**Who needs it, and why**
- Stone workshops and restorers who rough out and carve blocks by hand.
- They need a floor-standing six-axis robot arm with a carving spindle that works round a block without moving it.

**What it must do**
- Carry 50 kg at the tool flange, spindle included. The load's centre may lie 150 mm ahead of the flange and 150 mm off its axis.
- Reach 2,061 mm from the turning axis to the wrist centre, and work in to 600 mm.
- Turn to every direction round its foot, with no dead sector.
- Tilt the tool at least 110° either way.
- Move the three large joints at 160°/s, the next two at 220°/s and the tool at 320°/s.
- Repeat a position within ±0.1 mm.
- Cut 220 mm deep with 16 mm diamond burrs at up to 6,000 rpm.

**Limits**
- Mass: 700 kg with floor plate and spindle.
- Fixed foot: 800 × 650 mm with its sockets, without plugs.
- Stone dust, spray and 40 °C, two shifts a day. Lubricant must be changeable without dismantling.
- A power failure must not drop the arm. Overtravel of the large joints must be caught.

**What it fits**
- Tools: ISO 9409-1-80-6-M8.
- Floor: four M24 anchors at 536 × 476 mm.
- Cell supplies: 400 V drives, 24 V, air at 6 bar, cooling water at 3 l/min, and dust extraction through a 34 mm bore hose.
- Accessories near the elbow need at least 20 wires and air at 5 bar.

**Volume, cost and maker**
- 1,500 a year, at a factory cost of €25,000 without the cabinet.
- The maker is a machine builder with a machining shop and a foundry partner.
- It can't grind gear teeth, and its boring tools stop at 100 mm diameter.

**Design reasoning**

**Loads and proportions**

1. **The level, stretched arm sets the shoulder.** The payload weighs 490 N. Its centre can lie 1,916 + √(325² + 150²) = 2,274 mm from the shoulder, so it asks for 1.11 kN m. With the links' own weight I estimate 2.9 kN m, still to be tested. At the wrist, the tilt joint sees 490 × √(0.325² + 0.15²) = 175 N m and the tool joint 74 N m.

2. **Two links of similar reach.** The shoulder stands 145 mm ahead of the turning axis and 540 mm up. The lower arm is 870 mm long. The forearm is 1,025 mm long and offset by 210 mm, so it spans 1,046 mm. The sum is 145 + 870 + 1,046 = 2,061 mm. Folded to −80°, the wrist centre comes to 398 mm from the shoulder, or 543 mm from the turning axis.

3. **The elbow motor rides on the elbow.** A parallelogram would keep its 17.5 kg down at the shoulder and save 17.5 × 9.81 × 0.87 = 149 N m. But a parallelogram has dead points 180° apart, and going from folded to stretched already takes 158°. Too little force would be left at the ends.

**Keeping weight off the wrist**

4. **Three wrist motors sit at the elbow.** Together they weigh 15.9 kg. At the wrist centre they would add about 156 N × 0.89 m = 140 N m to shoulder and elbow, and use more than half of the shoulder's reserve. Instead they drive three concentric shafts. The roll shaft's bore is 30 mm round a 28 mm bend shaft, whose bore is 19 mm round a 17 mm twist shaft. That leaves 1 mm all round each, and half that at the twist shaft's ends. The price is coupling: rolling the wrist also turns the last two joints, and the controller must compensate.

5. **Iron behind the elbow, aluminium ahead of it.** The base is cast iron; the head and lower arm are ductile iron. The elbow casing, forearm tube and wrist castings are A356. The tube is 116 mm outside and 100 mm inside. At the rear of that section the payload gives 490 N × 0.94 m over 68,600 mm³, or 6.7 MPa.

6. **Castings rather than welded boxes.** At 1,500 a year the patterns pay, and cores give the grease rooms and cable ways without welding and stress relief. This choice follows from the cost aim.

7. **The spindle lies across the flange.** Its axis is 92 mm from the flange face, on a plate 44 mm thick that keeps the burr off the forearm. Set in line, its middle would stand more than 150 mm out. The burr projects 252 mm from the chuck.

**Drives**

8. **Bought cycloidal reducers carry the joints.** Their own bearings take the tilting loads, so the castings need only flanges. The bend joint alone has a further bearing, in its far cheek.

| Joint | Needed, N m | Rated, N m | Speed |
|---|---|---|---|
| Swivel | acceleration only | 1,780 (peak 4,300) | 180°/s |
| Shoulder | 2,900 (estimate) | 3,136 | 178°/s |
| Elbow | 690 for payload, about 400 for links | 1,370 | 178°/s |
| Roll | 175 plus the wrist's own weight | 230 | 250°/s |
| Bend | 175 plus the wrist's own weight | 225 | 250°/s |
| Twist | 74 | 158 | 360°/s |

   The shoulder motor gives 23.5 N m × 158 × 0.85 = 3.16 kN m, so the reducer sets the limit. It runs at about 4,700 rpm, which calls for 400 V windings.

9. **Unground teeth get room.** Case-hardening moves the flanks and the shop can't grind them. Fast gears are therefore thinned by 0.1 mm a tooth, and the mitre gears have straight teeth. The meshes stand before the reducers, which divide the play. At the swivel, 0.2 mm on a 98 mm radius, divided by 27, is 0.17 mm at a flange 2.24 m out.

10. **Flanges are centred and clocked separately.** Spigots or a round dowel centre them, and one diamond pin stops the turn. Seats above 100 mm are finish-milled and gauged.

11. **The bend joint holds by friction.** Twelve M8 on an 86 mm circle give 12 × 17 kN × 0.12 × 0.043 m = 1,050 N m, against a peak of 670 N m. A torque wrench's scatter of 1.6 can leave only 656 N m, so the peak must be limited or the tightening made closer.

**Turning full circle with cables inside**

12. **The swivel is hollow.** Its motor stands on the head, off the limited floor space. The harness rises through a pipe of 52 mm bore, crosses the head, follows the lower arm under a cover and passes beneath the wrist motors. Clamps hold it on both sides of each large joint. Spindle power, water, air and the dust hose run outside, so they can be changed alone.

13. **A swinging lever stops the swivel.** A fixed stop and a dog, each 30 mm wide at 228 mm radius, would cost about 15° of the circle. The lever gives way and allows 181° each way. Polyurethane stops are meant to catch the shoulder and elbow.

14. **Dust stays out and grease stays in.** Lip seals, O-rings and liquid sealant close seven grease rooms, each with an inlet and an outlet plug.

**Making**

- Base, head, lower arm, elbow casing and forearm tube: sand-cast round cores, with draft, then milled or turned at the seats.
- Wrist base and wrist body: gravity die cast round one sand core. The harness and gear covers need no core.
- Gears: turned and hobbed soft, case-hardened, with bores or seats ground. The mitres' teeth are milled. Necks and hubs give the cutters room.
- Shafts, wrist sleeve, drive and bearing housings, bend cover, dust shroud, spacers and cable pipe: turned from bar or tube.
- Motor plates: turned, then milled square. One plate design serves three motors, as does one coupling.
- Floor plate, sheet covers, brackets and hose shelf: laser-cut, and bent where needed.
- Spindle plate: milled from plate.
- Bought: motors with brakes and encoders, reducers, bearings, seals, pins, plugs, clamps, door hinge, sling, spindle, chuck, burr and hose.

**Assembly and service**

1. Dowel and screw the base to the floor plate, on a stand open underneath.
2. Fit the swivel reducer and stop lever, then the head. Its fifteen screws go in from below, before the plate is anchored. The swivel motor follows.
3. Add the shoulder reducer, lower arm and shoulder motor, then the elbow with its reducer and motor.
4. Clamp the harness to the elbow, where the wrist motors will cover it. Build the three shafts into the forearm tube, screw it to the elbow and add the wrist motors.
5. Fit the roll reducer, wrist sleeve and wrist base, then the wrist body, the bend reducer, the gears and the twist reducer. Shims set the mitre gears.
6. Lay the rest of the harness, fill the grease, mount the spindle and set the zeros with pin and gauge.

A large motor comes off with its gear while its plate and seal stay behind. Its brake leaves with it, so the arm is first hung from a hoist by a round sling, laid in the waist of the forearm tube 0.65 m ahead of the elbow. With the arm stretched level, the sling takes 1,090 N m / 0.65 m = 1.7 kN for the elbow, or 2,900 N m / (0.87 + 0.65) m = 1.9 kN for the shoulder. With the arm folded, the sling can hang right over the shoulder and not hold it, so the manual must have the elbow stretch the arm before the shoulder's motor is changed, and forbid loosening the motor before the sling is taut. A 1 t sling is to come with the arm, but isn't in the parts list yet. The harness contacts unlatch, so it draws out through the pipe.

**Check against the brief**

- Payload 50 kg: to be tested. The estimate leaves the shoulder about 8%, so the links' moment must first be worked out from their masses. Spindle and mount take about 19.7 kg of the payload.
- Reach: met, 2,061 mm. Close work: met, 543 mm for 600 mm.
- Full circle: met by the joint, ±180°; whether the spindle's hoses on the floor follow it is to be tested.
- Tool tilt: met as drawn. The joint gives ±125°. At 110°, with the burr turned back along the forearm, the edge of its tip is 267 × sin 110° + 520 × cos 110° − 8 × sin 110° = 65.5 mm from the forearm's axis, and the tube's radius there is 58 mm. A spindle plate 20 mm thinner would save about 1.7 kg, but the burr would touch at about 109°. With a rear corner of the mounting plate turned back, 171 × sin 110° + 228 × cos 110° = 82.7 mm, only 2.7 mm off the tube's wider end, so the corners must be cut back to leave room for casting tolerance. The controller must stop the tilt at 110° in both positions; the model still allows 125°.
- Speeds: met by the drives, 178, 250 and 360°/s at the slowest joint of each group, against 160, 220 and 320°/s.
- Repeatability ±0.1 mm: to be tested. Approaching from both sides would show the 0.17 mm of play and the reducers' own, so programs must approach from one side.
- Cutting depth: met for length, 252 mm for a 220 mm cut. Smooth running at 6,000 rpm is to be tested; this burr must not use the spindle's full 24,000 rpm, so the inverter's top speed is set to 6,000 rpm and locked with a password.
- Mass: met by estimate, 625 of 700 kg.
- Foot: met, 725 × 560 mm over plate and socket levers, within 800 × 650 mm.
- Dust, spray, heat and two-shift life: to be tested. Grease change: met for all seven rooms. The swivel's drain lies behind the base cover, which would have to come off if it were only screwed on; so it is a hinged door, shut on a flat rubber seal by two hand screws. The door is to be tested against spray.
- Power failure: every joint motor has a brake; holding is to be tested. Overtravel: stops fitted, but missed at full speed. The payload alone brings 0.5 × 50 × (2.27 × 3.11)² = 1.25 kJ to the shoulder's 10 mm buffers, or 125 kN over their whole height. At the elbow it brings 0.5 × 50 × (1.4 × 3.11)² = 0.47 kJ to stoppers at most 9.5 mm thick, or 50 kN, where the lower one's lug is meant for 18 kN. The swivel's lever has no cushion. All three joints need dampers with a longer stroke; impact is then to be tested.
- Tool flange: met, six M8 on 80 mm. Floor anchors: met, four 26 mm holes at 536 × 476 mm. Cell supplies: met for 400 V, 24 V, air at 6 bar and water at 3 l/min. The 34 mm dust hose narrows to 26 mm at its nipple, so the suction is still to be worked out.
- Accessories: met, 23 wires for 20, and air at 5 bar.
- Cost: not costed; quotes must be set against the €25,000 before release. Castings, repeated motor plates, couplings and mitre gears, and unground teeth serve it.

Also open are gear noise from the straight mitres, to be measured, and the stress in the lower arm's 42 mm neck beside the elbow, to be worked out at peak torque; I would strain-gauge it first.

design.py (build123d, millimetres) builds the pieces and their assembly, and ends with product, the parts list, where each made piece names the folder of its shop programs. Its other words: bodies: what moves as one, the first standing still; joins: how the copies of a body hold; joints: a tree, each at 0 in the pose drawn; stops: copies that meet at the end of a range; couples: gears, screws, belts and cables; followers: pushed along until they touch; cables: drawn only; order: each copy with the way it comes from, and how far; show: about six seconds of the product at work; stands: false if it is held, hung or bolted down; mounted: what a wall, door or bench holds; pushed: stays until it is moved on; yearly: how many are made in a year; spec: the ratings, loads, sizes and flows of such a product; drives: what moves each axis; tools: tool points with their payload. Part 1 of 5:

FILE: design.py
"""Six-axis industrial arm, 50 kg payload and 2061 mm reach, with a stone-carving spindle."""

import math
from bisect import bisect
from collections import namedtuple
from functools import cache
from itertools import accumulate

from build123d import *


# ---------------------------------------------------------------- kinds of feature
Round = namedtuple("Round", "outside bore", defaults=[()])  # steps of (diameter, length) from z = 0
Teeth = namedtuple("Teeth", "module count start end thinned")
Mitre = namedtuple("Mitre", "count face back")  # teeth, face width, apex to back face
Key = namedtuple("Key", "width height length sunk room", defaults=[0.2])  # room: over its back, in the hub
Ring = namedtuple("Ring", "bore outside width")  # a bearing or a lip seal
Groove = namedtuple("Groove", "seat floor start width")  # two diameters, and where it lies along z
Cycloid = namedtuple("Cycloid", "at ring pin throw circle hole bore pins disc holes", defaults=[40, 10, 6])  # its place in the carrier; diameters; the eccentrics' throw; a disc's width
Holes = namedtuple("Holes", "name kind at points d depth")  # they go into -z of their place
Seat = namedtuple("Seat", "name kind at size depth core", defaults=[0])  # floor at its place; core: the opening before the cut
Screws = namedtuple("Screws", "name at points size length grip washer", defaults=[0])  # heads or washers bear at z = 0 of their place
Dowels = namedtuple("Dowels", "holder link at points d")  # pressed into the holder, which lies toward -z of their place
Clamp = namedtuple("Clamp", "bore length height spacing")
Socket = namedtuple("Socket", "spot screws housing cut_out")  # its place on the connector plate, and three lengths
WAYS = {"+X": (1, 0, 0), "-X": (-1, 0, 0), "+Y": (0, 1, 0), "-Y": (0, -1, 0), "+Z": (0, 0, 1), "-Z": (0, 0, -1)}
STANDING = (Align.CENTER, Align.CENTER, Align.MIN)
HANGING = (Align.CENTER, Align.CENTER, Align.MAX)


def facing(way, x=0, y=0, z=0, turn=0):
    """A place whose z axis points that way."""
    return Plane((x, y, z), x_dir=WAYS["+Z" if "X" in way else "+X"], z_dir=WAYS[way]).location * Rot(0, 0, turn)


def polar(radius, angle):
    return radius * math.cos(math.radians(angle)), radius * math.sin(math.radians(angle))


def circle_of(pcd, groups, start=0, each=1, step=0):
    """Points on a pitch circle, singly or in groups."""
    return [polar(pcd / 2, start + 360 * g / groups + step * (k - (each - 1) / 2)) for g in range(groups) for k in range(each)]


def corners_of(length, width):
    return [(i * length / 2, j * width / 2) for i, j in ((1, 1), (-1, 1), (-1, -1), (1, -1))]


def pair_of(spacing):
    return [(-spacing / 2, 0), (spacing / 2, 0)]


def centres(first, second):
    return first.module * (first.count + second.count) / 2


def meshed(turn, first, second, direction):
    """The turn of a gear that lies in that direction from another and meshes with it."""
    return direction + 180 + 180 / second.count - (turn - direction) * first.count / second.count


# ---------------------------------------------------------------- axes
SHOULDER_HEIGHT, SHOULDER_OFFSET, ARM_LENGTH = 540, 145, 870
ELBOW_OFFSET, FOREARM_LENGTH, WRIST_LENGTH = 210, 1025, 175
POSE = {"swivel": -43, "shoulder": 13, "elbow": -28.5, "roll": -55, "bend": 58, "twist": 32}
RANGE = {"swivel": (-180, 180), "shoulder": (-90, 135), "elbow": (-80, 161), "roll": (-360, 360), "bend": (-125, 125), "twist": (-360, 360)}
FLOOR_PLATE, FLOOR_PLATE_THICKNESS = (620, 560, 12), 25  # the part of the cell's plate that carries the robot
BASE = Pos(0, 0, FLOOR_PLATE_THICKNESS) * Rot(0, 0, -90)  # in each link's frame x points forward, y to its left and z up
HEAD = BASE * Rot(0, 0, POSE["swivel"])
ARM = HEAD * Pos(SHOULDER_OFFSET, 0, SHOULDER_HEIGHT) * Rot(0, POSE["shoulder"], 0)
ELBOW = ARM * Pos(0, 0, ARM_LENGTH) * Rot(0, -POSE["elbow"], 0)
ROLL = ELBOW * Pos(FOREARM_LENGTH, 0, ELBOW_OFFSET) * Rot(POSE["roll"], 0, 0)
BEND = ROLL * Rot(0, -POSE["bend"], 0)
TWIST = BEND * Rot(POSE["twist"], 0, 0)
TOOL = TWIST * facing("+X", WRIST_LENGTH, turn=-90)  # z out of the flange, x along the spindle


def on_shoulder(way, y, turn=0):
    return facing(way, SHOULDER_OFFSET, y, SHOULDER_HEIGHT, turn)


def leaning(angle):
    """The lower arm's frame in the head's."""
    return Pos(SHOULDER_OFFSET, 0, SHOULDER_HEIGHT) * Rot(0, angle, 0)


def on_forearm(way, x, turn=0):
    return facing(way, x, 0, ELBOW_OFFSET, turn)


# ---------------------------------------------------------------- fits and standard parts
PLAY, PILOT_PLAY, RUN = 0.04, 0.02, 0.1  # off a lesser spigot in the wrist, off a spigot that centres gears (H7/h6), round a running part
CLOSE_PLAY = 0.01  # off a ground seat in a ground bore, pushed together by hand (H6/h5)
OUTPUT_PLAY = 0.1  # off a main reducer's spigot that only enters a milled seat, where dowels locate it
TIGHT, SNUG = 0.02, 0.011  # on a large and a small bearing seat; a pressed wheel is bored TIGHT under size as well
LEAD_IN, DRAFT, DRILL_POINT, JIG_DRILL_POINT = 0.5, 1.5, 140, 118
EDGE_BREAK = 0.4  # on cut edges that a hand meets
FINE_PITCH = 1  # of plugs, sockets and unions
PITCH = {3: 0.5, 4: 0.7, 5: 0.8, 6: 1, 8: 1.25, 10: 1.5, 12: 1.75, 16: 2, 20: 2.5}
CAP_HEAD = {3: (5.5, 2.5), 4: (7, 3), 5: (8.5, 4), 6: (10, 5), 8: (13, 6), 10: (16, 8), 12: (18, 10), 20: (30, 17)}  # ISO 4762: head, key
CLEARANCE = {3: 3.4, 4: 4.5, 5: 5.5, 6: 6.6, 8: 9, 10: 11, 12: 13.5, 20: 22}
STUB, SUN_BORE = 15, 75  # the seats of the wrist's gears, and of the swivel's sun
KEYS = {STUB: Key(5, 5, 14, 3), 19: Key(6, 6, 16, 3.5), 32: Key(10, 8, 22, 5),  # by shaft: DIN 6885-1
        17: Key(5, 3, 12, 1.9, 0.1), 40: Key(12, 6, 20, 3.9), SUN_BORE: Key(20, 8, 45, 5.4),  # DIN 6885-3, the low form
        25: Key(5, 3, 20, 1.9, 0.1)}  # the bend shaft's 3 mm wall takes no deeper key
DOWEL_LENGTH, ZERO_PIN, GAUGE_PIN = {6: 16, 8: 20, 12: 30}, 6, 4
DIAMOND_PLAY, DIAMOND_LAND, DIAMOND_FLANK = 0.06, {6: 0.8, 8: 1, 12: 1.5}, 30  # off a diamond pin's head, its lands' width, its flanks' angle
DIAMOND_TIGHT = {6: 0.03, 8: 0.035, 12: 0.04}  # on its shank (H7/u6), so that it can't turn
WASHER, TOOTHED_WASHER = Ring(8.4, 16, 1.6), Ring(6.4, 11, 0.7)  # ISO 7089 300 HV; DIN 6798
BUFFER, BUFFER_HEIGHT, BUFFER_STUD = 30, 10, (8, 13)
SCREW_BORES = (6.6, 9, 14)  # in turned pieces; they are only drilled
PRESSURE_ANGLE = 20
# Off each tooth. The fast gears get 0.2 a mesh, which bears 0.27 of growth, ovality and offset, and 0.12 against a reducer's ground cranks, which bears 0.16.
FAST_THINNING, WRIST_THINNING, GROUND_THINNING = 0.1, 0.05, 0.02  # room for what the quench moves, where a gear shop would grind the flanks
MITRE_MODULE, MITRE_ADDENDUM, MITRE_DEDENDUM = 2.5, 2, 2.7
BEARING = {"6014": Ring(70, 110, 20), "32913": Ring(65, 90, 17), "32909": Ring(45, 68, 15), "32005": Ring(25, 47, 15), "6003": Ring(17, 35, 10), "6808": Ring(40, 52, 7), "6002": Ring(15, 32, 9),
           "6912": Ring(60, 85, 13), "6905": Ring(25, 42, 9), "6904": Ring(20, 37, 9), "7003": Ring(17, 35, 10), "6001": Ring(12, 28, 8)}
MOTOR_SEAL, DRIVE_SEAL, SHAFT_SEAL, CHEEK_SEAL = Ring(50, 72, 12), Ring(48, 62, 8), Ring(28, 40, 7), Ring(60, 75, 8)
MIDDLE_SEAL, INNER_SEAL = Ring(28, 35, 4), Ring(18, 28, 7)  # they close the gaps round the bend and the twist shaft
FLANGE_CAP = Round([(20, 4)], [(17, 2.5), (0, 1.5)])  # it shuts the anvil's way to the twist's input shaft
SWIVEL_O_RING, SHOULDER_O_RING, ELBOW_O_RING, WRIST_O_RING = (212, 3), (275, 3), (202, 3), (131, 2)  # bore, cord
FACE_O_RING, MOTOR_O_RING, TUBE_O_RING, SLEEVE_O_RING, PIPE_O_RING = (100, 2), (80, 1.5), (160, 2), (72, 2), (55, 2)
GLAND_DEPTH, GLAND_WIDTH = 0.8, 1.3  # of an O-ring's groove, in cords: squeezed by a fifth, filled to three quarters
SHIM = 0.5  # chosen at assembly from 0.2 to 0.8, to set a mitre pair's backlash or a bearing pair's preload
SMALL_SHIM, LARGE_SHIM, MITRE_WASHER = Ring(STUB + RUN, 22, SHIM), Ring(40.1, 44, SHIM), Ring(STUB + RUN, 21, 1.5)
BACKING_RING = {"roll": Ring(45.1, 55, 3), "twist": Ring(17.1, 24, 1.5)}  # DIN 988, hardened: they widen the long shafts' shoulders
CONE_ABUTMENT, CUP_ABUTMENT, CAGE_ROOM = 30, 41, 3  # a 32005's cage runs between these diameters, so far beyond its face
BEND_BACKING_RING = Round([(CONE_ABUTMENT, CAGE_ROOM)], [(25 + RUN, CAGE_ROOM)])
# All screws are of class 12.9 and go in with a locking and sealing compound; on or in light alloy they are tightened as 8.8 (M8: 17 kN).
# Liquid flange sealant closes the faces that have no room for an O-ring: gear cover, bend carrier, bearing housing and the ends of the motor couplings

# ---------------------------------------------------------------- motors
MAIN_FRAME, MAIN_PILOT, MAIN_PCD, MAIN_CORNERS, MAIN_LUG, MAIN_CAP = 176, 114.3, 200, 228, 28, 42
MAIN_SHAFT, MAIN_SHAFT_END, SHAFT_SHOULDER = 32, 30, 4
SHORT_MOTOR, LONG_MOTOR = 126, 160
WRIST_FRAME, WRIST_PILOT, WRIST_PCD, WRIST_LUG, WRIST_MOTOR, WRIST_CAP = 100, 80, 115, 12, 100, 30
WRIST_SHAFT, WRIST_SHAFT_END = 19, 22
MOTOR_PLATE, PLATE_SPIGOT, PLATE_NOSE = 18, 100, 6
MAIN_MOTOR_SCREWS = Screws("Motor screw", Pos(0, 0, MAIN_LUG), circle_of(MAIN_PCD, 4, 45), 12, 65, MAIN_LUG + MOTOR_PLATE)
WRIST_MOTOR_SCREWS = Screws("Wrist motor screw", Pos(0, 0, WRIST_LUG), circle_of(WRIST_PCD, 4, 45), 8, 25, WRIST_LUG)
PLATE = Round([(PLATE_SPIGOT - PILOT_PLAY, PLATE_NOSE), (MAIN_CORNERS, MOTOR_PLATE)], [(56, 8), (MOTOR_SEAL.outside, MOTOR_SEAL.width), (MAIN_PILOT, 4)])
PLATE_AT = Pos(0, 0, -MOTOR_PLATE - PLATE_NOSE)
PLATE_SCREWS = Screws("Motor plate screw", Pos(0, 0, -7), circle_of(160, 2, 65), 6, 25, MOTOR_PLATE - 7)
COUPLING_LENGTH, SHANK = 53, 26
COUPLING = Round([(MOTOR_SEAL.bore, COUPLING_LENGTH)], [(MAIN_SHAFT, COUPLING_LENGTH)])
INPUT_GEAR_AT = facing("-Z", z=SHANK - SHAFT_SHOULDER - COUPLING_LENGTH)
POWER_THREAD, SMALL_THREAD, PLUG_LENGTH = 28, 16, 36
ANGLED_OUTLET, ANGLED_LENGTH = facing("+X", z=34), 28
BOX_FOOT, BOX_REACH = 73, {"straight": 127, "angled": 106}  # a main motor's terminal box, from its axis, by the kind of plug
WRIST_SOCKETS = [Pos(38, y, WRIST_MOTOR) for y in (-22, 22)]  # power and brake, encoder


def power_socket(length):
    """On the long motor it looks outward, for an angled plug."""
    return facing("+X", BOX_REACH["angled"], 0, length - 26, -60) if length == LONG_MOTOR else facing("+Y", 106, 24, length - 26)


def encoder_socket(length):
    return facing("+X", 62, 0, length + 20)


# ---------------------------------------------------------------- base and swivel
FOOT, FOOT_HEIGHT, DRUM, BASE_TOP, BASE_WALL = 455, 30, 432, 165, 11
BOX_REAR, BOX_WIDTH, BOX_TOP, BASE_FRONT = -377, 276, 238, 218
ANCHORS = Screws("Anchor screw", Pos(0, 0, FOOT_HEIGHT), corners_of(400, 320) + corners_of(320, 400), 20, 50, FOOT_HEIGHT)
SWIVEL_CASE_SCREWS = Screws("Swivel case screw", Pos(0, 0, BASE_TOP + 30), circle_of(368, 12, 15), 12, 55, 30)
CARRIER_BOTTOM, CARRIER_TOP, NECK, DECK = 112, 215, 384, 286
SWIVEL_MOTOR_ANGLE = 172
HEAD_SCREWS = Screws("Head screw", facing("-Z", z=CARRIER_BOTTOM), circle_of(240, 3, 60 - SWIVEL_MOTOR_ANGLE, 5, 16), 12, 130, CARRIER_TOP - CARRIER_BOTTOM)
SWIVEL_CASE = Round([(310 - OUTPUT_PLAY, 45), (394, 44)], [(270 + RUN, 15.1), (258 + RUN, 54.8), (270 + RUN, 19.1)])
SWIVEL_CASE_AT = Pos(0, 0, BASE_TOP - 45)
PIPE, PIPE_BORE, SUN, SUN_HEIGHT, SUN_AT = 58, 52, 96, 50, 163
SWIVEL_CARRIER = Round([(270, 23), (258, 55), (270 - OUTPUT_PLAY, 25)], [(PIPE + RUN, SUN_AT - RUN - CARRIER_BOTTOM), (SUN + RUN, CARRIER_TOP - SUN_AT + RUN)])
SWIVEL_SUN = Round([(SUN, SUN_HEIGHT)], [(SUN_BORE, SUN_HEIGHT)])
CENTRE_TEETH, SWIVEL_TEETH = Teeth(2, 98, 62, 80, FAST_THINNING), Teeth(2, 22, SHANK, 48, FAST_THINNING)
CENTRE_GEAR = Round([(SUN_BORE + TIGHT, SUN_HEIGHT - 1), (84, 13), (200, 18), (78, 6), (70 + TIGHT, 20)], [(PIPE + 2, 106)])
CENTRE_BEARING_AT, CENTRE_BEARING_TOP, PIPE_TOP = 250, 270, DECK - 1
SWIVEL_GEAR = Round([(MAIN_SHAFT - CLOSE_PLAY, SHANK), (48, 22)], [(9, 34), (14, 14)])
CABLE_PIPE = Round([(PIPE, 160), (PIPE - 2 + 3 * TIGHT, 13)], [(PIPE_BORE, PIPE_TOP - CARRIER_BOTTOM)])
PIPE_GROOVE, GROMMET = Groove(PIPE, PIPE - 3.1, 14, 2.6), Round([(PIPE, 3), (PIPE_BORE + 0.4, 10)], [(PIPE_BORE - 2, 13)])  # the harness fills 47% of it
SWIVEL_MOTOR_AT = Pos(*polar(centres(CENTRE_TEETH, SWIVEL_TEETH), SWIVEL_MOTOR_ANGLE), DECK + MOTOR_PLATE) * Rot(0, 0, 180)
SWIVEL_ROTOR_AT = SWIVEL_MOTOR_AT * Rot(0, 0, meshed(0, CENTRE_TEETH, SWIVEL_TEETH, SWIVEL_MOTOR_ANGLE) - 180)

SOCKET_SHEET, GUARD_SHEET, THICK_SHEET, THIN_SHEET = 5, 4, 3, 2
BASE_COVER, BASE_COVER_AT = (100, 212, 16), facing("+X", BASE_FRONT, 0, 100)  # a door to the swivel's grease drain
COVER_SEAL, COVER_SEAL_AT = 2, BASE_COVER_AT * Pos(0, -12)  # the hinge takes the other side
COVER_DOOR_AT, COVER_TOP = COVER_SEAL_AT * Pos(0, 0, COVER_SEAL), COVER_SEAL + THICK_SHEET
HINGE_SCREWS = Screws("Hinge screw", BASE_COVER_AT * Pos(0, 0, COVER_TOP + THIN_SHEET), [(-25, 78), (5, 78)], 4, 6, THIN_SHEET)
HAND_SCREWS = Screws("Hand screw", BASE_COVER_AT * Pos(0, 0, COVER_TOP), [(-38, -106), (38, -106)], 5, 16, COVER_TOP)
BASE_COVER_SCREWS = Screws("Base cover screw", BASE_COVER_AT * Pos(0, 0, THIN_SHEET), [(-38, 106), (38, 106)], 5, 12, THIN_SHEET)  # they hold the hinge
PANEL, PANEL_AT = (224, 264, 10), facing("-X", BOX_REAR, 0, 120)  # the connector plate: x up, y to the left
PANEL_FACE = PANEL_AT * Pos(0, 0, SOCKET_SHEET)
PANEL_SCREWS = Screws("Connector plate screw", PANEL_FACE, corners_of(206, 180) + corners_of(90, 246), 5, 16, SOCKET_SHEET)
SOCKETS = {"power": Socket((-66, -20), 130, 120, 112), "encoder": Socket((-4, -20), 83, 73, 65)}  # EN 175301-801 sizes 24B and 10B: neither plug fits the other's socket
SOCKET_ROWS, SOCKET_CUT_OUT, INSERT_DEPTH = 32, 35, 14
SOCKET_SCREWS = Screws("Socket screw", PANEL_FACE * Pos(0, 0, 4), [(x + u, y + v) for (x, y), screws, *_ in SOCKETS.values() for u, v in corners_of(SOCKET_ROWS, screws)], 4, 8, 4)
USER_INLET, AIR_INLET, USER_THREAD, AIR_THREAD = (-15, 58), (-66, 82), 20, 16
BATTERY_PLATE, BATTERY_WINDOW, BATTERY_SPOT = (68, 170, 6), (50, 144, 5), (62, 0)
BATTERY_PLATE_AT = PANEL_FACE * Pos(*BATTERY_SPOT)
BATTERY_PLATE_SCREWS = Screws("Battery plate screw", BATTERY_PLATE_AT * Pos(0, 0, THICK_SHEET), corners_of(50, 158), 4, 8, THICK_SHEET)
BOARD, BOARD_THICKNESS, SPACER = (44, 60, 2), 1.6, 8
BOARD_SOCKETS = [(-8, -16), (8, -16), (0, 20)]  # battery, spare for the new pack, encoders
BOARD_AT = BATTERY_PLATE_AT * facing("-Z", 0, -36, -SPACER)
BOARD_SCREWS = Screws("Board screw", BOARD_AT * Pos(0, 0, BOARD_THICKNESS), corners_of(35, 51), 3, 6, BOARD_THICKNESS)
BATTERY_AT = BATTERY_PLATE_AT * facing("-Z", 0, 36, 0, 90)
BATTERY_SCREWS = Screws("Battery screw", BATTERY_AT * Pos(0, 0, 3), pair_of(58), 3, 6, 3)
BOX_FLOOR = -225  # the connector box's inner wall
EARTH_AT = facing("-X", BOX_FLOOR + 1.5, -84, 140, 180)  # on a bare spot face
EARTH_SCREW = Screws("Earth screw", EARTH_AT * Pos(0, 0, 1), [(0, 0)], 6, 10, 1, TOOTHED_WASHER.width)

# The swivel's stop: a dog on the head throws a lever against either wall of its recess, which gives 181 degrees each way
STOP_LEDGE, STOP_CHANNEL, DOG, DOG_RADIUS = 207, 496, 30, 228
LEVER_AT, LEVER_LENGTH, LEVER_WIDTH, LEVER_THICKNESS, LEVER_SWING, LEVER_PIVOT = Pos(-296, 0, STOP_LEDGE + 3), 78, 32, 20, 31, 16
LEVER_SCREW = Screws("Stop lever screw", LEVER_AT * Pos(0, 0, LEVER_THICKNESS + 0.25), [(0, 0)], 12, 38.25, LEVER_THICKNESS + 0.25)  # ISO 7379

# ---------------------------------------------------------------- head and shoulder
HEAD_PARTING, HEAD_FACE, HEAD_BARREL, HEAD_WALL = 280, -20, 304, 13
POCKET, POCKET_FLOOR, SHOULDER_BOSS, SHOULDER_FLANGE = 264, 14, 42, -86
COWL = [(x, y0, y1, z0, z1, (2.7, 4), HEAD_PARTING) for x, y0, y1, z0, z1 in (
    (-244, 84, 199, 252, 528), (-150, 66, 202, 251, 562), (-100, 44, 203, 250, 604), (0, 0, 196, 250, 652),
    (145, -56, 166, 250, 688), (210, -60, 138, 251, 660), (254, -60, 122, 252, 560), (288, -60, 108, 253, 446), (336, -58, 102, 255, 426))]
COWL_ENDS = dict(start=(60, "dome"), end=(38, "z"))
LIFTING_PADS, LIFTING_FACE, LIFTING_HEIGHT = (117, -195), 220, 292
ACCESSORY_PAD = facing("+Y", -91, 205, 375)
LEAD_HOLE = (50, 384, 58)  # x, z, diameter
SHOULDER_BUFFERS = [facing("+Z", -145, -98, 419), leaning(RANGE["shoulder"][1] + 1) * facing("-X", 116, -62, 228)]  # the lower arm's flanks meet them just past its range
SWIVEL_ZERO, SHOULDER_ZERO, ELBOW_ZERO = (-218, -60), (-28, 174), 112  # at an axis's zero a pin passes through both links here
SHOULDER_MOTOR_AT = on_shoulder("+Y", SHOULDER_BOSS + MOTOR_PLATE, 90)
SHOULDER_CARRIER = Round([(262 - PILOT_PLAY, 32), (240, 40), (256, 14), (230, 14)], [(56, 20), (36, 80)])
SHOULDER_CARRIER_AT = on_shoulder("-Y", HEAD_FACE + 6)
SHOULDER_CASE = Round([(290, 8), (325, 52), (270 - OUTPUT_PLAY, 15)], [(262 + RUN, 20.1), (240 + RUN, 39.8), (256 + RUN, 15.1)])
SHOULDER_CASE_AT = facing("-Y", y=SHOULDER_FLANGE + 60)
SHOULDER_CARRIER_SCREWS = Screws("Shoulder carrier screw", on_shoulder("+Y", POCKET_FLOOR), circle_of(236, 4, 0, 6, 10), 10, 45, 28)
SHOULDER_CASE_SCREWS = Screws("Shoulder case screw", facing("-Y", y=SHOULDER_FLANGE - 35), circle_of(304, 16, 11.25), 12, 55, 35)
SHOULDER_TEETH, SHOULDER_CRANK = Teeth(1.5, 17, 143, 159, FAST_THINNING), Teeth(1.5, 67, 64, 76, GROUND_THINNING)
SHOULDER_GEAR = Round([(MAIN_SHAFT - CLOSE_PLAY, SHANK), (40, 10), (21, 107), (28.5, 16)], [(9, 113), (14, 46)])
CRANK_SHAFT, CRANK_JOURNAL, DISC_GAP = 24, 4, 1.2
SHOULDER_STAGE = Cycloid(facing("+Z", z=42, turn=90), 240, 10, 1.5, 2 * centres(SHOULDER_TEETH, SHOULDER_CRANK), 44, 40)

# ---------------------------------------------------------------- lower arm
ARM_PARTING, ARM_WALL, ARM_HUB, ARM_TOP_HUB, ARM_TOP_FACE, ARM_TOP_BACK, NECK_FILLET = -106, 11, 336, 250, -152, -197, 5
BEAM = [(z, -half, half, y0, y1, 5, ARM_PARTING) for z, half, y0, y1 in (
    (60, 106, -152, -27), (190, 106, -158, -26), (350, 106, -158, -26), (480, 105, -156, -27), (570, 101, -156, -40),
    (605, 100, -157, -47), (660, 99, -176, -57), (720, 102, -194, -60), (800, 112, -194, -64), (870, 120, -193, -66))]
ALONG_ARM = Plane((0, 0, 0), x_dir=(0, 0, 1), z_dir=(0, 1, 0))
ARM_WINDOWS, ARM_WINDOW = (280, 450), 84  # core holes under the harness cover
ARM_COVER, ARM_COVER_HOLE, ARM_COVER_AT = 104, 70, facing("+Y", 0, -50, 562)
ARM_COVER_SCREWS = Screws("Arm cover screw", ARM_COVER_AT * Pos(0, 0, THIN_SHEET), circle_of(88, 4, 45), 5, 10, THIN_SHEET)
ARM_PAD = facing("+Y", -42, -57, 712)  # with two spare threads
STRIKE_PADS = [((92, 688), (21, 34, 6), 80), ((-126, 148), (52, 50, 8), 60)]  # on the front and the rear flank: (x, z), outline, and where it starts along -y
DUCT_FACE, DUCT_START, DUCT_WALL = -160, 190, 4.5
DUCT = [(x, -half, half, -high, high, 4.5, 0) for x, half, high in ((0, 92, 78), (150, 90, 68), (300, 84, 54), (410, 80, 52))]
DUCT_AT = facing("-Y", 0, DUCT_FACE, DUCT_START, 90)
DUCT_SCREWS = Screws("Harness cover screw", DUCT_AT * Pos(0, 0, 46), [(x, y) for x in (60, 312, 385) for y in (-72, 72)], 6, 60, 46)
ARM_SCREWS = Screws("Elbow carrier screw", facing("-Y", 0, ARM_TOP_FACE - 22, ARM_LENGTH), circle_of(146, 3, 30, 4, 20), 12, 35, 18)

# ---------------------------------------------------------------- elbow casing
ELBOW_BARREL, ELBOW_FLANGE, ELBOW_BOSS, DISH, DISH_FLOOR = 268, -100, 67, 240, 22
ELBOW_MOTOR_AT = facing("+Y", y=ELBOW_BOSS + MOTOR_PLATE, turn=-135)
ELBOW_CASE = Round([(200 - PILOT_PLAY, 48), (242, 22), (200, 26)], [(180 + RUN, 40.1), (164 + RUN, 39.8), (180 + RUN, 16.1)])
ELBOW_CASE_AT = facing("-Y", y=ELBOW_FLANGE + ELBOW_CASE.outside[0][1])
ELBOW_CARRIER = Round([(180, 22), (164, 40), (180 - OUTPUT_PLAY, 24)], [(30, 86)])
ELBOW_CARRIER_AT = facing("-Y", 0, ARM_TOP_FACE + 82, ARM_LENGTH)
ELBOW_CASE_SCREWS = Screws("Elbow case screw", facing("-Y", y=ELBOW_FLANGE - 22), circle_of(224, 16, 11.25), 10, 40, 22)
ELBOW_TEETH, ELBOW_CRANK = Teeth(1, 20, 106, 123, FAST_THINNING), Teeth(1, 70, 58, 72, GROUND_THINNING)
ELBOW_GEAR = Round([(MAIN_SHAFT - CLOSE_PLAY, SHANK), (40, 10), (28, 51), (17, 19), (22, 17)], [(9, 123)])
ELBOW_STAGE = Cycloid(facing("-Z", z=52, turn=270), 164, 7, 1.2, 2 * centres(ELBOW_TEETH, ELBOW_CRANK), 32, 34)
BELLY = [(x, -z1, -z0, -48, y1, (5, 3), 0) for x, z0, z1, y1 in (
    (55, -112, 105, 70), (110, -94, 124, 108), (160, -52, 150, 110), (200, -10, 174, 108), (240, 44, 200, 92), (278, 110, 230, 56))]
ALONG_BELLY = Plane((0, 0, 0), x_dir=(1, 0, 0), z_dir=(0, 1, 0))
MOTOR_SEAT, GEAR_ROOM, TUBE_START, TUBE_FLANGE = 190, (206, 258), 282, 206
GEAR_CASE = [(196, -148, 150, 104, 310, (2.4, 2), 228), (225, -148, 150, 102, 313, (2.4, 2), 228), (250, -134, 140, 103, 314, (2.2, 2), 224),
             (266, -118, 122, 104, 315, (2.1, 2), 216), (278, -106, 106, 105, 315, (2, 2), 210)]
BEARING_BOSS, BEARING_BOSS_AT = 60, on_forearm("-X", MOTOR_SEAT)  # closes the gear case behind the inner shaft
TOP_PADS, SIDE_PADS = facing("+Z", 253, 0, 324), facing("+Y", 232, 158, 212)
CASE_RIBS = [facing("+Z", 230, y, 297) for y in (-108, 108)]  # ahead of the side motors' upper corners
USER_PLATE_AT = facing("+Y", y=113)  # its y points down
USER_PLATE = [(190, -138), (156, -141), (104, -100), (126, -34), (132, 4), (184, -4), (209, -40), (208, -100)]
USER_WINDOW = [(186, -118), (148, -118), (148, -70), (138, -16), (172, -16), (188, -60)]
USER_PLATE_SCREWS = Screws("User plate screw", USER_PLATE_AT * Pos(0, 0, SOCKET_SHEET), [(184, -129), (122, -100), (199, -48), (160, -7)], 5, 16, SOCKET_SHEET)
USER_EARTH_SCREW = USER_PLATE_SCREWS._replace(name="User earth screw", points=[(141, -116)])  # bright: it bonds the plate to the casing
RIM_LAND, RIM_THREADS = [(120, -10), (148, -10), (134, 50), (108, 46)], [(129, 8), (122, 38)]  # along the motor's dish, below the user plate
USER_LEAD_AT = facing("-X", 84, 78, 66)
AIR_OUTLET, USER_OUTLETS = (168, -102), [(169, -68), (156, -33)]
STOPPERS, STOPPER = [facing("-Y", x, -72, z) for x, z in ((206, 84), (78, 151))], Round([(30, 42)], [(11, 42)])  # at the lower and the upper end of the range
STOPPER_SCREW = Screws("Stopper screw", Pos(0, 0, 42), [(0, 0)], 10, 60, 42)
STOPPER_LUG = [(84, 98), (82, 169), (101, 170), (112, 138), (150, 121), (150, 98)]  # it cradles the upper stopper
LUG_PLINTH = [(84, 90), (62, 110), (72, 136), *STOPPER_LUG[3:]]
LOWER_LUG = [(182, 88), (230, 88), (238, 166), (197, 166)]  # it cradles the lower stopper over its whole height, and leads its 18 kN into the gear case
GUARD_AT = Pos(-30, 10, 138)  # the outer corner of the plug guard's bend
GUARD_FOOT, GUARD_WIDTH, GUARD_RADIUS, BEND_RADIUS = 56, 70, 4, 2
GUARD = [(*corner, 5) for corner in ((GUARD_WIDTH / 2, 16), (150, 26), (182, 52), (154, 108), (10, 108), (-GUARD_WIDTH / 2, 50))]  # across, up, radius
GUARD_SCREWS = Screws("Guard screw", GUARD_AT * Pos(34, 0, GUARD_SHEET) * Rot(0, 0, 90), pair_of(44), 6, 16, GUARD_SHEET)

# ---------------------------------------------------------------- wrist drive
PINION_START, PINION_HUB = MOTOR_SEAT + SHAFT_SHOULDER, 19
PINION_TEETH = {"roll": Teeth(1.5, 40, 46, 61, FAST_THINNING), "bend": Teeth(1.5, 40, 29, 44, FAST_THINNING), "twist": Teeth(1.5, 26, 13, 28, FAST_THINNING)}
WHEEL_TEETH = {"roll": Teeth(1.5, 100, 2, 15, FAST_THINNING), "bend": Teeth(1.5, 100, 0, 13, FAST_THINNING), "twist": Teeth(1.5, 62, 2, 15, FAST_THINNING)}
PINION = {axis: Round([(32, t.start), (t.module * (t.count + 2), t.end - t.start)], [(WRIST_SHAFT, PINION_HUB), (26, t.end - PINION_HUB)]) for axis, t in PINION_TEETH.items()}
WHEEL = {"roll": Round([(60, 2), (153, 13), (72, 4), (65 + TIGHT, 17), (60, 26), (50, 3)], [(47, 39), (40 - TIGHT, 26)]),
         "bend": Round([(153, 13), (34, 8)], [(25 - TIGHT, 21)]), "twist": Round([(22, 2), (96, 13)], [(17 - TIGHT, 15)])}  # the twist wheel floats with its shaft, and its backing ring stays 1.5 clear of the bend shaft's end
CUP_GROOVE, CUPS_AT = Groove(47, 49.5, 4, 1.85), 9  # DIN 472; in the roll wheel
CUP_SHIM_AT = CUP_GROOVE.start + CUP_GROOVE.width
CUP_SHIM = Round([(CUP_GROOVE.seat - RUN, CUPS_AT - CUP_SHIM_AT)], [(CUP_ABUTMENT, CUPS_AT - CUP_SHIM_AT)])  # ground to the pair's preload; it keeps the circlip out of the cage's room
WHEEL_AT = {"roll": 239, "bend": 224, "twist": 206}
SHAFT = {"roll": Round([(40 + TIGHT, 23), (45 + TIGHT, 18.5), (48, 444), (40 - PILOT_PLAY, 29)], [(30, 510.5), (MIDDLE_SEAL.outside, MIDDLE_SEAL.width)]),
         "bend": Round([(25 + SNUG, 57), (28, 629), (25 - PILOT_PLAY, 40)], [(19, 726)]),
         "twist": Round([(17 + SNUG, 26.5), (18, 7), (17, 711), (INNER_SEAL.bore - 0.08, 40), (STUB - CLOSE_PLAY, 27.5)])}  # its waist is ground straight, 1 clear of the bend shaft's bore, and the seal's track to h11
SHAFT_AT = {"roll": 281.5, "bend": 224, "twist": 196}
SHAFT_KEYS = {"roll": [(40, 11.5), (40, 497.5)], "bend": [(25, 11), (25, 708)], "twist": [(17, 18), (STUB, 803.5)]}  # diameter, middle
SHAFT_TURN = {"roll": POSE["roll"] - 90, "bend": POSE["roll"] - 90, "twist": POSE["roll"] + 90}
MOTOR_ANGLE = {"roll": -79, "bend": 79, "twist": 0}  # from the top, toward the right
MOTOR_TURN = {"roll": 90, "bend": 90, "twist": 90}  # the sockets lie to the left
MOTOR_SPOT = {axis: polar(centres(PINION_TEETH[axis], WHEEL_TEETH[axis]), angle) for axis, angle in MOTOR_ANGLE.items()}
WRIST_MOTOR_AT = {axis: on_forearm("+X", MOTOR_SEAT) * facing("-Z", *spot, turn=MOTOR_TURN[axis]) for axis, spot in MOTOR_SPOT.items()}
PINION_AT = {axis: on_forearm("+X", PINION_START) * facing("+Z", *spot, turn=meshed(SHAFT_TURN[axis], WHEEL_TEETH[axis], PINION_TEETH[axis], MOTOR_ANGLE[axis])) for axis, spot in MOTOR_SPOT.items()}
DRIVE_HOUSING = Round([(104, 10), (160 - PILOT_PLAY, 14), (90 - PILOT_PLAY, 38)], [(90, 17), (83, 24), (62, 6), (68, 15)])
DRIVE_HOUSING_AT, DRIVE_SEAL_AT = on_forearm("+X", TUBE_START - 24), 51
DRIVE_HOUSING_SCREWS = Screws("Drive housing screw", on_forearm("-X", TUBE_START - 14), circle_of(120, 6), 6, 25, 14)

# ---------------------------------------------------------------- forearm
TUBE_LENGTH, TUBE_AT = 520, on_forearm("+X", TUBE_START)
TUBE_END = TUBE_START + TUBE_LENGTH
TUBE = [(TUBE_FLANGE, 0), (TUBE_FLANGE, 15), (160, 19), (130, 29), (128, 140), (116, 160), (116, 438), (160, 448), (160, TUBE_LENGTH)]  # diameter, station
TUBE_ROOM = [(56, -1), (56, 55), (112, 65), (112, 136), (100, 156), (100, 438), (56, 446), (56, 458), (122, 460), (122, TUBE_LENGTH + 1)]
FRONT_SEAL_AT = 449  # in the wall that keeps the roll reducer's grease out of the tube
TUBE_PAD, TUBE_SIDE_PADS = facing("+X", 76, 0, 72), [facing(way, 0, y, 426) for way, y in (("+Y", 61), ("-Y", -61))]
TUBE_PLUG = facing("+X", 78, 0, 466)  # the roll reducer's grease inlet
TUBE_SCREWS = Screws("Forearm screw", on_forearm("+X", TUBE_START + 14), circle_of(186, 4, 45, 4, 15), 8, 30, 14, WASHER.width)
ROLL_CASE, ROLL_CASE_AT = Round([(128 - PILOT_PLAY, 40), (160, 18)], [(112 + RUN, 16.1), (100 + RUN, 25.8), (112 + RUN, 16.1)]), on_forearm("+X", TUBE_END - 40)
ROLL_CASE_SCREWS = Screws("Roll case screw", on_forearm("+X", TUBE_END + 18), circle_of(147, 16, 11.25), 6, 35, 18)
ROLL_INPUT, ROLL_INPUT_AT = Round([(56, 10), (62, 20)], [(40, 30)]), on_forearm("+X", TUBE_END - 34, SHAFT_TURN["roll"])

# ---------------------------------------------------------------- wrist: stations from its centre
SLEEVE_START, WRIST_BASE_START, WRIST_FLANGE = -190, -172, 146
ROLL_OUTPUT = Round([(112, 12), (100, 26), (112, 17), (134, 14)], [(56 + RUN, 11.9), (62 + RUN, 20.2), (34, 25.9), (SHAFT_SEAL.outside, 7), (80, 4)])
ROLL_OUTPUT_AT = facing("+X", SLEEVE_START - 69)
SLEEVE = Round([(80 - PLAY, 3), (134, 18), (72 - PLAY, 20), (70, 106)], [(62, 93), (52, 7), (48, 40), (52, 7)])  # the lock nut's socket, 60 across, passes its bore
SLEEVE_AT = facing("+X", SLEEVE_START - 3)
WRIST_SCREWS = Screws("Wrist screw", facing("+X", WRIST_BASE_START + 14), circle_of(121, 4, 0, 3, 18), 8, 45, 32, WASHER.width)
WRIST_NECK = [(-160, -47, 47, -47, 47, 2, 0), (-140, -47, 47, -46, 46, 2, 0), (-120, -47, 47, -43, 43, 2.6, 0), (-90, -47, 47, -43, 43, 3.6, 0), (-30, -47, 47, -43, 43, 4, 0), (44, -46, 46, -44, 44, 4, 0)]
SMALL_SIDE, LARGE_SIDE, CHEEK_GAP = -48, 52, 2  # the wrist base's two faces
LARGE_CHEEK, LARGE_CHEEK_FACE, GEAR_FACE, NOSE, NOSE_FACE, FORK_CLEAR = 160, 86, -92, 138, 134, 46
BRIDGE = [(20, -62, 84, -70, 70, 3, 0), (70, -68, 82, -70, 70, 2.6, 0), (110, -69, 73, -70, 70, 2.1, 0), (NOSE_FACE - 4, -70, 70, -70, 70, 2, 0)]
LARGE_MITRE, SMALL_MITRE = Mitre(26, 10, 38), Mitre(16, 7, 25)
BEND_PINION_BACK, LOCK_NUT_THREAD, LOCK_NUT = 114, (35, 1.5), Ring(35, 50, 11)
BEND_PINION = Round([(LOCK_NUT.bore, 11.5), (32.6, 3), (40 + SNUG, 53.5 + SHIM), (44, 8 - SHIM)], [(25, 61.5), (INNER_SEAL.outside, INNER_SEAL.width + 1), (32 - SNUG, 17.5)])
PINION_FLATS, PINION_FLATS_AT, PINION_FLATS_WIDTH = 41, -44.2, 6  # a thin spanner holds the pinion against the nut
PINION_SPACER = Round([(44, SLEEVE.bore[2][1])], [(40 + RUN, SLEEVE.bore[2][1])])  # ground to the sleeve's shoulders: the nut's 50 N m go through it and not through the balls
BEND_WHEEL, BEND_WHEEL_BACK = Round([(30, 7 - SHIM)], [(STUB, 18 - SHIM)]), 45
TWIST_MITRE, TWIST_MITRE_BACK = Round([(26, 9 - SHIM)], [(STUB, 17.5 - SHIM)]), 34
TWIST_BEARING_AT = TWIST_MITRE_BACK + MITRE_WASHER.width  # from the apex. Inner ring, washer, shim and mitre are pushed on, and the end screw clamps them with 6 N m
PINION_GROOVE = Groove(32, 33.7, -TWIST_BEARING_AT, 1.3)  # DIN 472
SPUR_TEETH = {"cross": Teeth(1.5, 40, 6, 18, WRIST_THINNING), "idler": Teeth(1.5, 32, 3, 15, WRIST_THINNING), "side": Teeth(1.5, 24, 6, 18, WRIST_THINNING)}
SPUR = {"cross": Round([(25, 6), (63, 12)], [(STUB, 18)]), "idler": Round([(36, 3), (51, 12)], [(28 - SNUG, 12), (25, 3)]), "side": Round([(25, 6), (39, 12)], [(STUB, 18)])}
IDLER_GROOVE = Groove(28, 29.4, 2.7, 1.3)  # DIN 472
IDLER_X = centres(SPUR_TEETH["cross"], SPUR_TEETH["idler"])
SIDE_X = IDLER_X + centres(SPUR_TEETH["idler"], SPUR_TEETH["side"])
GEAR_CASE_RADII, GEAR_ROOM_RADII, GEAR_FLOOR = (57, 46), (45, 34), -71
HOUSING = Round([(44 - PLAY, 14), (60 + SNUG, 23), (66, 3)], [(35, 12), (30, 18), (35, 10)])
HOUSING_AT = [facing("-Y", x, -TWIST_MITRE_BACK) for x in (0, SIDE_X)]
HOUSING_SCREWS = Screws("Housing screw", Pos(0, 0, 40), circle_of(52, 6, 30), 4, 35, 26)
CROSS_COLLAR, BEARING_SPACER = 2, Round([(21, 18)], [(17 + RUN, 18)])  # the spur gear clamps both inner rings and the spacer, ground to their preload, against the collar
CROSS_SHAFT = Round([(STUB + TIGHT, 17), (21, CROSS_COLLAR), (17 + SNUG, 13), (16, 12), (17 + SNUG, 12.5), (STUB + TIGHT, 17.5)])
CROSS_KEYS = [(STUB, 8.5), (STUB, 65.5)]
CROSS_TURN = -180 / SMALL_MITRE.count
IDLER_TURN = meshed(CROSS_TURN - POSE["bend"], SPUR_TEETH["cross"], SPUR_TEETH["idler"], 0)
SIDE_TURN = meshed(IDLER_TURN, SPUR_TEETH["idler"], SPUR_TEETH["side"], 0)
IDLER_POST, IDLER_AT = Round([(12 - PLAY, 3), (17, 10), (12 - SNUG, 7.5)], [(6.6, 20.5)]), facing("-Y", IDLER_X, GEAR_FLOOR)
IDLER_SCREW = Screws("Idler screw", IDLER_AT * Pos(0, 0, 21), [(0, 0)], 6, 35, 21)
BEND_CARRIER = Round([(72 - PLAY, 4), (104, 50)], [(42, 9), (30 + RUN, 37.1), (24, 7.9)])  # open behind the input shaft, for the press's anvil
BEND_CARRIER_AT = facing("+Y", y=LARGE_SIDE - 4)
BEND_CARRIER_SCREWS = Screws("Bend carrier screw", facing("+Y", y=LARGE_SIDE + 50), circle_of(86, 12, 15), 8, 65, 50)  # they hold 1050 N m at a friction of 0.12
BEND_CASE, BEND_CASE_AT = Round([(128 - PILOT_PLAY, 30), (158, 14)], [(104 + RUN, 11.5), (118 + RUN, 21), (104 + RUN, 11.5)]), facing("+Y", y=LARGE_CHEEK_FACE - 30)
BEND_INPUT = Round([(STUB + TIGHT, 17), (25 + SNUG, 12), (30, 37)])
BEND_STAGE = Cycloid(facing("+Z", z=20, turn=15), 118, 5, 0.9, 86, 15, 36, holes=len(BEND_CARRIER_SCREWS.points))
BEND_COVER, BEND_COVER_AT = [(158, 0), (158, 7), (132, 7), (112, 19)], facing("+Y", y=LARGE_CHEEK_FACE + 14)  # diameter, station
BEND_COVER_ROOM = (108, 13)
BEND_CASE_SCREWS = Screws("Bend case screw", BEND_COVER_AT * Pos(0, 0, 7), circle_of(146, 16, 11.25), 6, 35, 21)
TWIST_STAGE = Cycloid(facing("+Z", turn=30), 108, 4, 0.7, 76, 15, 32, 52, 8)
TWIST_CASE = Round([(84 - PILOT_PLAY, 4), (NOSE, 28), (114, 7)], [(37, 9), (33, 0.9), (108 + RUN, 16.2), (100 + RUN, 0.8), (108 + RUN, 8.2), (100 + RUN, 3.9)])  # input bearing, discs, cross rollers, seal
TWIST_CASE_AT = facing("+X", NOSE_FACE - 4)
TWIST_CASE_SCREWS = Screws("Twist case screw", facing("+X", NOSE_FACE + 28), circle_of(125, 1, -90, 10, 30), 6, 40, 28)
TWIST_OUTPUT = Round([(100 - TIGHT, 17), (108, 8), (100 - TIGHT, 10)], [(17 + RUN, 23.1), (FLANGE_CAP.outside[0][0], 5.9), (50, 6)])  # its face is the tool flange, ISO 9409-1-80-6-M8
TWIST_OUTPUT_AT, TOOL_PCD = Pos(0, 0, -35), 80
TWIST_INPUT = Round([(STUB + TIGHT, 17), (20 + SNUG, 9), (24, 17), (17, 7)])
TWIST_INPUT_TURN = -90 + 180 / SMALL_MITRE.count + SIDE_TURN
SMALL_WASHER, IDLER_WASHER, PINION_WASHER = Ring(5.3, 20, 2), Ring(6.4, 17, 3), Ring(6.6, 22, 2)

# ---------------------------------------------------------------- harness clamps and grease plugs
CLAMP_WIDTH, CLAMP = 30, {"base": Clamp(40, 71, 58, 52), "head": Clamp(33.7, 71, 58, 52), "arm": Clamp(30, 59, 42, 40)}  # DIN 3015-1 sizes 5 and 4; each bore is 1 under its bundle
HEAD_CLAMP, ARM_CLAMPS, ELBOW_CLAMP = facing("+Z", -90, -137, DECK), [DUCT_AT * Pos(x, 0) for x in (24, 350)], facing("+Z", 104, -10, 138, 110)
BRACKET_AT, BRACKET = facing("-X", BOX_FLOOR, 0, 114), (42, 80, 46)  # the outer corner of the base clamp's angle; foot, width, leg
BRACKET_SCREWS = Screws("Clamp bracket screw", BRACKET_AT * Pos(28, 0, GUARD_SHEET) * Rot(0, 0, 90), pair_of(52), 6, 16, GUARD_SHEET)
BASE_CLAMP = BRACKET_AT * facing("-X", z=30)
CLAMP_SCREWS, LONG_CLAMP_SCREWS = (Screws(name, Pos(0, 0, size.height - 8) * Rot(0, 0, 90), pair_of(size.spacing), 6, length, size.height - 8)
                                   for name, size, length in (("Clamp screw", CLAMP["arm"], 45), ("Long clamp screw", CLAMP["head"], 60)))
HEAD_PLUGS = [on_shoulder("+Y", POCKET_FLOOR) * Pos(0, -99), facing("+Z", 62, -70, DECK - 5)]
SWIVEL_DRAIN = facing("-Z", -40, 80, CARRIER_BOTTOM)  # under the reducer; a hose is screwed in through the base's cover
ARM_PLUGS = [facing("-Y", 0, -152, -70), facing("-Y", 0, ARM_TOP_BACK + 2, ARM_LENGTH)]
ELBOW_PLUGS = [facing("-X", 2 - ELBOW_BARREL / 2, -20), SIDE_PADS * Pos(0, -18, -11), facing("-Y", 226, -146, 230)]

ROLL_OUTLET = facing("-Z", TUBE_END + 9, 0, ELBOW_OFFSET - 80)
NOSE_INLET, NOSE_OUTLET = facing("+Z", 114, 0, 70), facing("-Z", NOSE_FACE + 14, 0, -NOSE / 2)

# ---------------------------------------------------------------- spindle
TOOL_PLATE, TOOL_PLATE_X, TOOL_PLATE_TOP, TOOL_RECESS = (284, 114, 6), -80, 40, 4  # so thick that the burr clears the forearm at 110 degrees of tilt
SPINDLE, SPINDLE_REAR, SPINDLE_FRONT, SPINDLE_NOSE, NOSE_END = 104, -138, 46, 72, 194
SPINDLE_AT = facing("+X", z=TOOL_PLATE_TOP + SPINDLE / 2)
TOOL_SCREWS = Screws("Tool screw", Pos(0, 0, 9), circle_of(TOOL_PCD, 6, 30), 8, 20, 9)
SPINDLE_SCREWS = Screws("Spindle screw", Pos(-46, 0, TOOL_PLATE_TOP + SPINDLE), corners_of(132, 74), 6, 120, SPINDLE)
SHROUD, SHROUD_AT = Round([(120, 18), (117, 68)], [(SPINDLE_NOSE + RUN, 22), (98, 64)]), SPINDLE_AT * facing("+Z", z=114, turn=40)
SHROUD_SCREWS = [Rot(0, 0, angle) * facing("+X", SPINDLE_NOSE / 2 + 20, 0, 9) for angle in (-90, 180)]
PORT_AT, NIPPLE = facing("+X", 49, 0, 56), Round([(30 + 4 * TIGHT, 6), (35, 21), (36, 5)], [(26, 32)])
HOSE, HOSE_BORE, HOSE_RIB, RIB_HEIGHT, HOSE_BEND = 42, 34, 9, 1, 48
HOSE_RUN = [(70, -110, 180), (-26, -90, 136), (-216, -90, 136), (-244, -190, 136), (-246, -420, 136)]
SHELF, SHELF_THICKNESS, SHELF_AT = [(-170, 0), (52, 0), (52, 104), (-8, 142), (-150, 142), (-170, 122)], 6, facing("-Y", y=-TOOL_PLATE[1] / 2, z=TOOL_PLATE_TOP - 20)
SHELF_SCREWS = Screws("Shelf screw", SHELF_AT * Pos(0, 10, SHELF_THICKNESS), [(-150, 0), (-70, 0), (42, 0)], 6, 16, SHELF_THICKNESS)
HOSE_CLIPS = [(-150, 116), (-62, 116)]
CLIP_SCREWS = Screws("Hose clip screw", SHELF_AT * facing("-Z"), [(x, -z) for x, z in HOSE_CLIPS], 4, 10, SHELF_THICKNESS)
VALVE_AT, VALVE, VALVE_COVER = Pos(-181, 0, TOOL_PLATE_TOP), (60, 100, 88), (80, 108, 86)
VALVE_SCREWS = Screws("Valve screw", VALVE_AT * Pos(0, 0, VALVE[2] + THIN_SHEET), corners_of(48, 72), 4, 100, VALVE[2] + THIN_SHEET)
VALVE_INLET, VALVE_OUTLET = VALVE_AT * facing("+Y", 12, VALVE[1] / 2, 64), VALVE_AT * facing("-X", -VALVE[0] / 2, 22, 70)
VALVE_LEAD, VALVE_COVER_HOLE = VALVE_AT * facing("-X", -VALVE[0] / 2, -22, 16), 18
SPINDLE_LEAD, LEAD_CLIP_FOOT, LEAD_CLIP_WIDTH = 12, 1.5, 12
LEAD_CLIP_AT, LEAD_CLIP_EYE = VALVE_SCREWS.at * Pos(*VALVE_SCREWS.points[2]) * Rot(0, 0, 40), facing("+X", 0, 13, SPINDLE_LEAD / 2 + 2.5)  # under the lower rear screw
CHUCK_END, BURR, BURR_END = 268, 16, 520

# ---------------------------------------------------------------- dowels, which clock each flange on its pilot
DOWELS = {
    "base": Dowels("Floor plate", "base", Pos(), [(0, -195), (0, 195)], 12),
    "swivel": Dowels("Head", "head", facing("-Z", z=CARRIER_TOP), [polar(120, 120 - SWIVEL_MOTOR_ANGLE)], 8),
    "shoulder carrier": Dowels("Head", "head", SHOULDER_CARRIER_AT, [polar(118, 45)], 8),
    "shoulder case": Dowels("Lower arm", "lower arm", facing("+Y", y=SHOULDER_FLANGE), [(0, -152)], 8),
    "elbow carrier": Dowels("Lower arm", "lower arm", facing("+Y", 0, ARM_TOP_FACE - 4, ARM_LENGTH), [(0, -73)], 8),
    "elbow case": Dowels("Elbow casing", "forearm", facing("-Y", y=ELBOW_FLANGE), [(0, -112)], 8),
    "tube": Dowels("Elbow casing", "forearm", TUBE_AT, [(-93, 0)], 8),
    "roll case": Dowels("Forearm tube", "forearm", on_forearm("+X", TUBE_END), [(0, 73.5)], 6),
    "roll output": Dowels("Wrist sleeve", "wrist base", facing("-X", SLEEVE_START), [polar(60, 135)], 6),
    "wrist": Dowels("Wrist sleeve", "wrist base", facing("+X", WRIST_BASE_START), [polar(56, 45)], 6),
    "bend carrier": Dowels("Wrist base", "wrist base", facing("+Y", y=LARGE_SIDE), [(-44, 0)], 6),
    "bend case": Dowels("Wrist body", "wrist body", facing("+Y", y=LARGE_CHEEK_FACE), [(73, 0)], 6),
    "twist case": Dowels("Wrist body", "wrist body", facing("+X", NOSE_FACE), [(0, -62.5)], 6),
    "tool": Dowels("Spindle plate", "flange", facing("-Z"), [(TOOL_PCD / 2, 0)], 8),
    "spindle": Dowels("Spindle plate", "flange", Pos(0, 0, TOOL_PLATE_TOP), [(-126, 0), (14, 0)], 6)}
PIN_POINTS = {"dowel": slice(-1), "diamond pin": slice(-1, None)}  # the last pin of each joint is relieved toward the pilot or the other dowel, so that it only stops the turn
# A wrist axis is at zero when a gauge's two pins enter a hole in each link; on the twist the second is the flange's small dowel hole
ROLL_GAUGE = [place * Rot(-45, 0, 0) * Pos(0, 0, r) for place, r in ((Pos(TUBE_END + 9, 0, ELBOW_OFFSET), 80), (Pos(SLEEVE_START - 7, 0), 67))]
BEND_GAUGE = [Rot(0, -30, 0) * facing("+Z", 0, y, z) for y, z in ((42, 53), (60, LARGE_CHEEK / 2))]
TWIST_GAUGE = facing("+Z", NOSE_FACE + 14, 0, NOSE / 2)


# ---------------------------------------------------------------- sculpted bodies
def outline_at(x, y0, y1, z0, z1, n, mid, slope, side):
    """The outline across X at x: y0 to y1 wide at height mid, z0 to z1 high. n: 2 an ellipse, 3 full, 6 nearly square; (above, below) if they differ. Both halves lean in from mid by slope, the draft."""
    y, half, edges = (y0 + y1) / 2, (y1 - y0) / 2, []
    for high, power in zip((z1 - mid, z0 - mid), n if isinstance(n, tuple) else (n, n)):
        if abs(high) < 1e-6:
            edges.append(Edge.make_line((x, y1, mid), (x, y0, mid)))
            continue
        lean = min(slope * abs(high), 0.6 * half)
        turns = [k * math.pi / 400 for k in range(401)]
        rise = [abs(math.sin(t)) ** (2 / power) if 0 < k < 400 else 0 for k, t in enumerate(turns)]
        fine = [Vector(x, y + (half - lean * r) * math.copysign(abs(math.cos(t)) ** (2 / power), math.cos(t)), mid + high * r) for t, r in zip(turns, rise)]
        run = [0, *accumulate((b - a).length for a, b in zip(fine, fine[1:]))]
        spots = [(bisect(run, s := run[-1] * k / 12) - 1, s) for k in range(1, 12)]
        points = [fine[0], *(fine[i] + (fine[i + 1] - fine[i]) * ((s - run[i]) / (run[i + 1] - run[i])) for i, s in spots), fine[-1]]
        ways = [Vector(0, -lean, way * high).normalized() * (run[-1] / 12) for way in (1, -1)]
        edges.append(Edge.make_spline(points, ways, parameters=list(range(13)), scale=False))
    return Wire([edges[side < 0], Edge.make_line((x, y0, mid), (x, y1, mid))] if side else edges)


def rounded(s, depth, how):
    """Rows that close the end s over depth: a "dome", a barrel about "y" or "z" (which narrows at its tip, for draft), or "flat" with an edge of that radius."""
    x, y0, y1, z0, z1, n, mid = s
    y, out = (y0 + y1) / 2, []
    for f in (0.12, 0.2, 0.3, 0.4, 0.5, 0.6, 0.7, 0.8, 0.87, 0.93, 0.97, 0.99, 1):
        fy, fz = {"dome": (f, f), "y": (1, f), "z": (f, 1 - (1 - f) ** 4 * 1.3), "flat": (1, 1)}[how]
        edge = abs(depth) * (1 - f) * (how == "flat")
        out.append((x + depth * (1 - math.sqrt(1 - f * f)), y + (y0 - y) * fy + edge, y + (y1 - y) * fy - edge, mid + (z0 - mid) * fz + edge, mid + (z1 - mid) * fz - edge, n, mid))
    return out


def even(rows):
    """Rows at even steps, on curves that pass through the given ones and never overshoot them: a loft through uneven sections bulges."""
    flat = [(*r[:5], *(r[5] if isinstance(r[5], tuple) else (r[5], r[5])), r[6]) for r in rows]
    steps = [math.hypot(b[0] - a[0], max(abs(v - u) for u, v in zip(a[1:5], b[1:5]))) for a, b in zip(flat, flat[1:])]
    rates = [[(v - u) / h for u, v in zip(a, b)] for a, b, h in zip(flat, flat[1:], steps)]
    slopes = [rates[0], *([2 * p * q / (p + q) if p * q > 0 else 0 for p, q in zip(a, b)] for a, b in zip(rates, rates[1:])), rates[-1]]
    out, count = [], min(max(round(sum(steps) / 15), 20), 40)
    for i in range(count):
        s, k = i * sum(steps) / (count - 1), 0
        while k < len(steps) - 1 and s > steps[k]:
            s, k = s - steps[k], k + 1
        t, h = s / steps[k], steps[k]
        r = [(1 + 2 * t) * (1 - t) ** 2 * a + t * (1 - t) ** 2 * h * p + t * t * (3 - 2 * t) * b + t * t * (t - 1) * h * q for a, b, p, q in zip(flat[k], flat[k + 1], slopes[k], slopes[k + 1])]
        out.append((*r[:5], (r[5], r[6]), r[7]))
    return out


def laid(rows, wall, start, end, past):
    rows = [(*r[:5], r[5] if len(r) > 5 else 2.5, r[6] if len(r) > 6 else (r[3] + r[4]) / 2) for r in rows]
    if wall:
        slope = lambda k, i: (rows[min(k + 1, len(rows) - 1)][i] - rows[max(k - 1, 0)][i]) / (rows[min(k + 1, len(rows) - 1)][0] - rows[max(k - 1, 0)][0])
        rows = [(r[0], *(r[i] + wall * math.hypot(1, slope(k, i)) * (1 if i % 2 else -1) for i in range(1, 5)), *r[5:]) for k, r in enumerate(rows)]
    for way, how in ((1, start), (-1, end)):
        first, rest = (rows[0], rows[1:]) if way > 0 else (rows[-1], rows[-2::-1])
        first = (first[0] + way * (wall if how else -past * bool(wall)), *first[1:])
        rows = ((rounded(first, way * max(how[0] - wall, 1), how[1]) if how else [first]) + rest)[::way]
    return even(rows)


def body(rows, wall=0.0, start=None, end=None, side=0, past=1.0, draft=1.5, at=Plane.XY):
    """A smooth solid along X through rows (x, y0, y1, z0, z1, n, mid); n and mid may be left off; mid = z0 (a flat bottom) is for solid bodies with square or dome ends only.
    start, end: (depth, "dome", "y", "z" or "flat") closes that end inside the first or last x, round or with an edge radius, and the next row lies further in than depth; None cuts it square and leaves it open.
    With wall: the room inside, which runs past an open end. side: 1 or -1 gives only what lies above or below mid; a room then reaches 1 past it, so that a half shell is the one less the other. at: where X, Y and Z lie."""
    rows = [(*r[:6], r[6] - side * bool(wall)) for r in laid(rows, wall, start, end, past)]
    near = [(rows[max(k - 1, 0)], rows[min(k + 1, len(rows) - 1)]) for k in range(len(rows))]
    steep = [min(math.hypot(1, max(abs(b[1] - a[1]), abs(b[2] - a[2])) / (b[0] - a[0])), 4) for a, b in near]
    return Solid.make_loft([at * outline_at(*r, math.tan(math.radians(draft)) * s, side) for r, s in zip(rows, steep)])
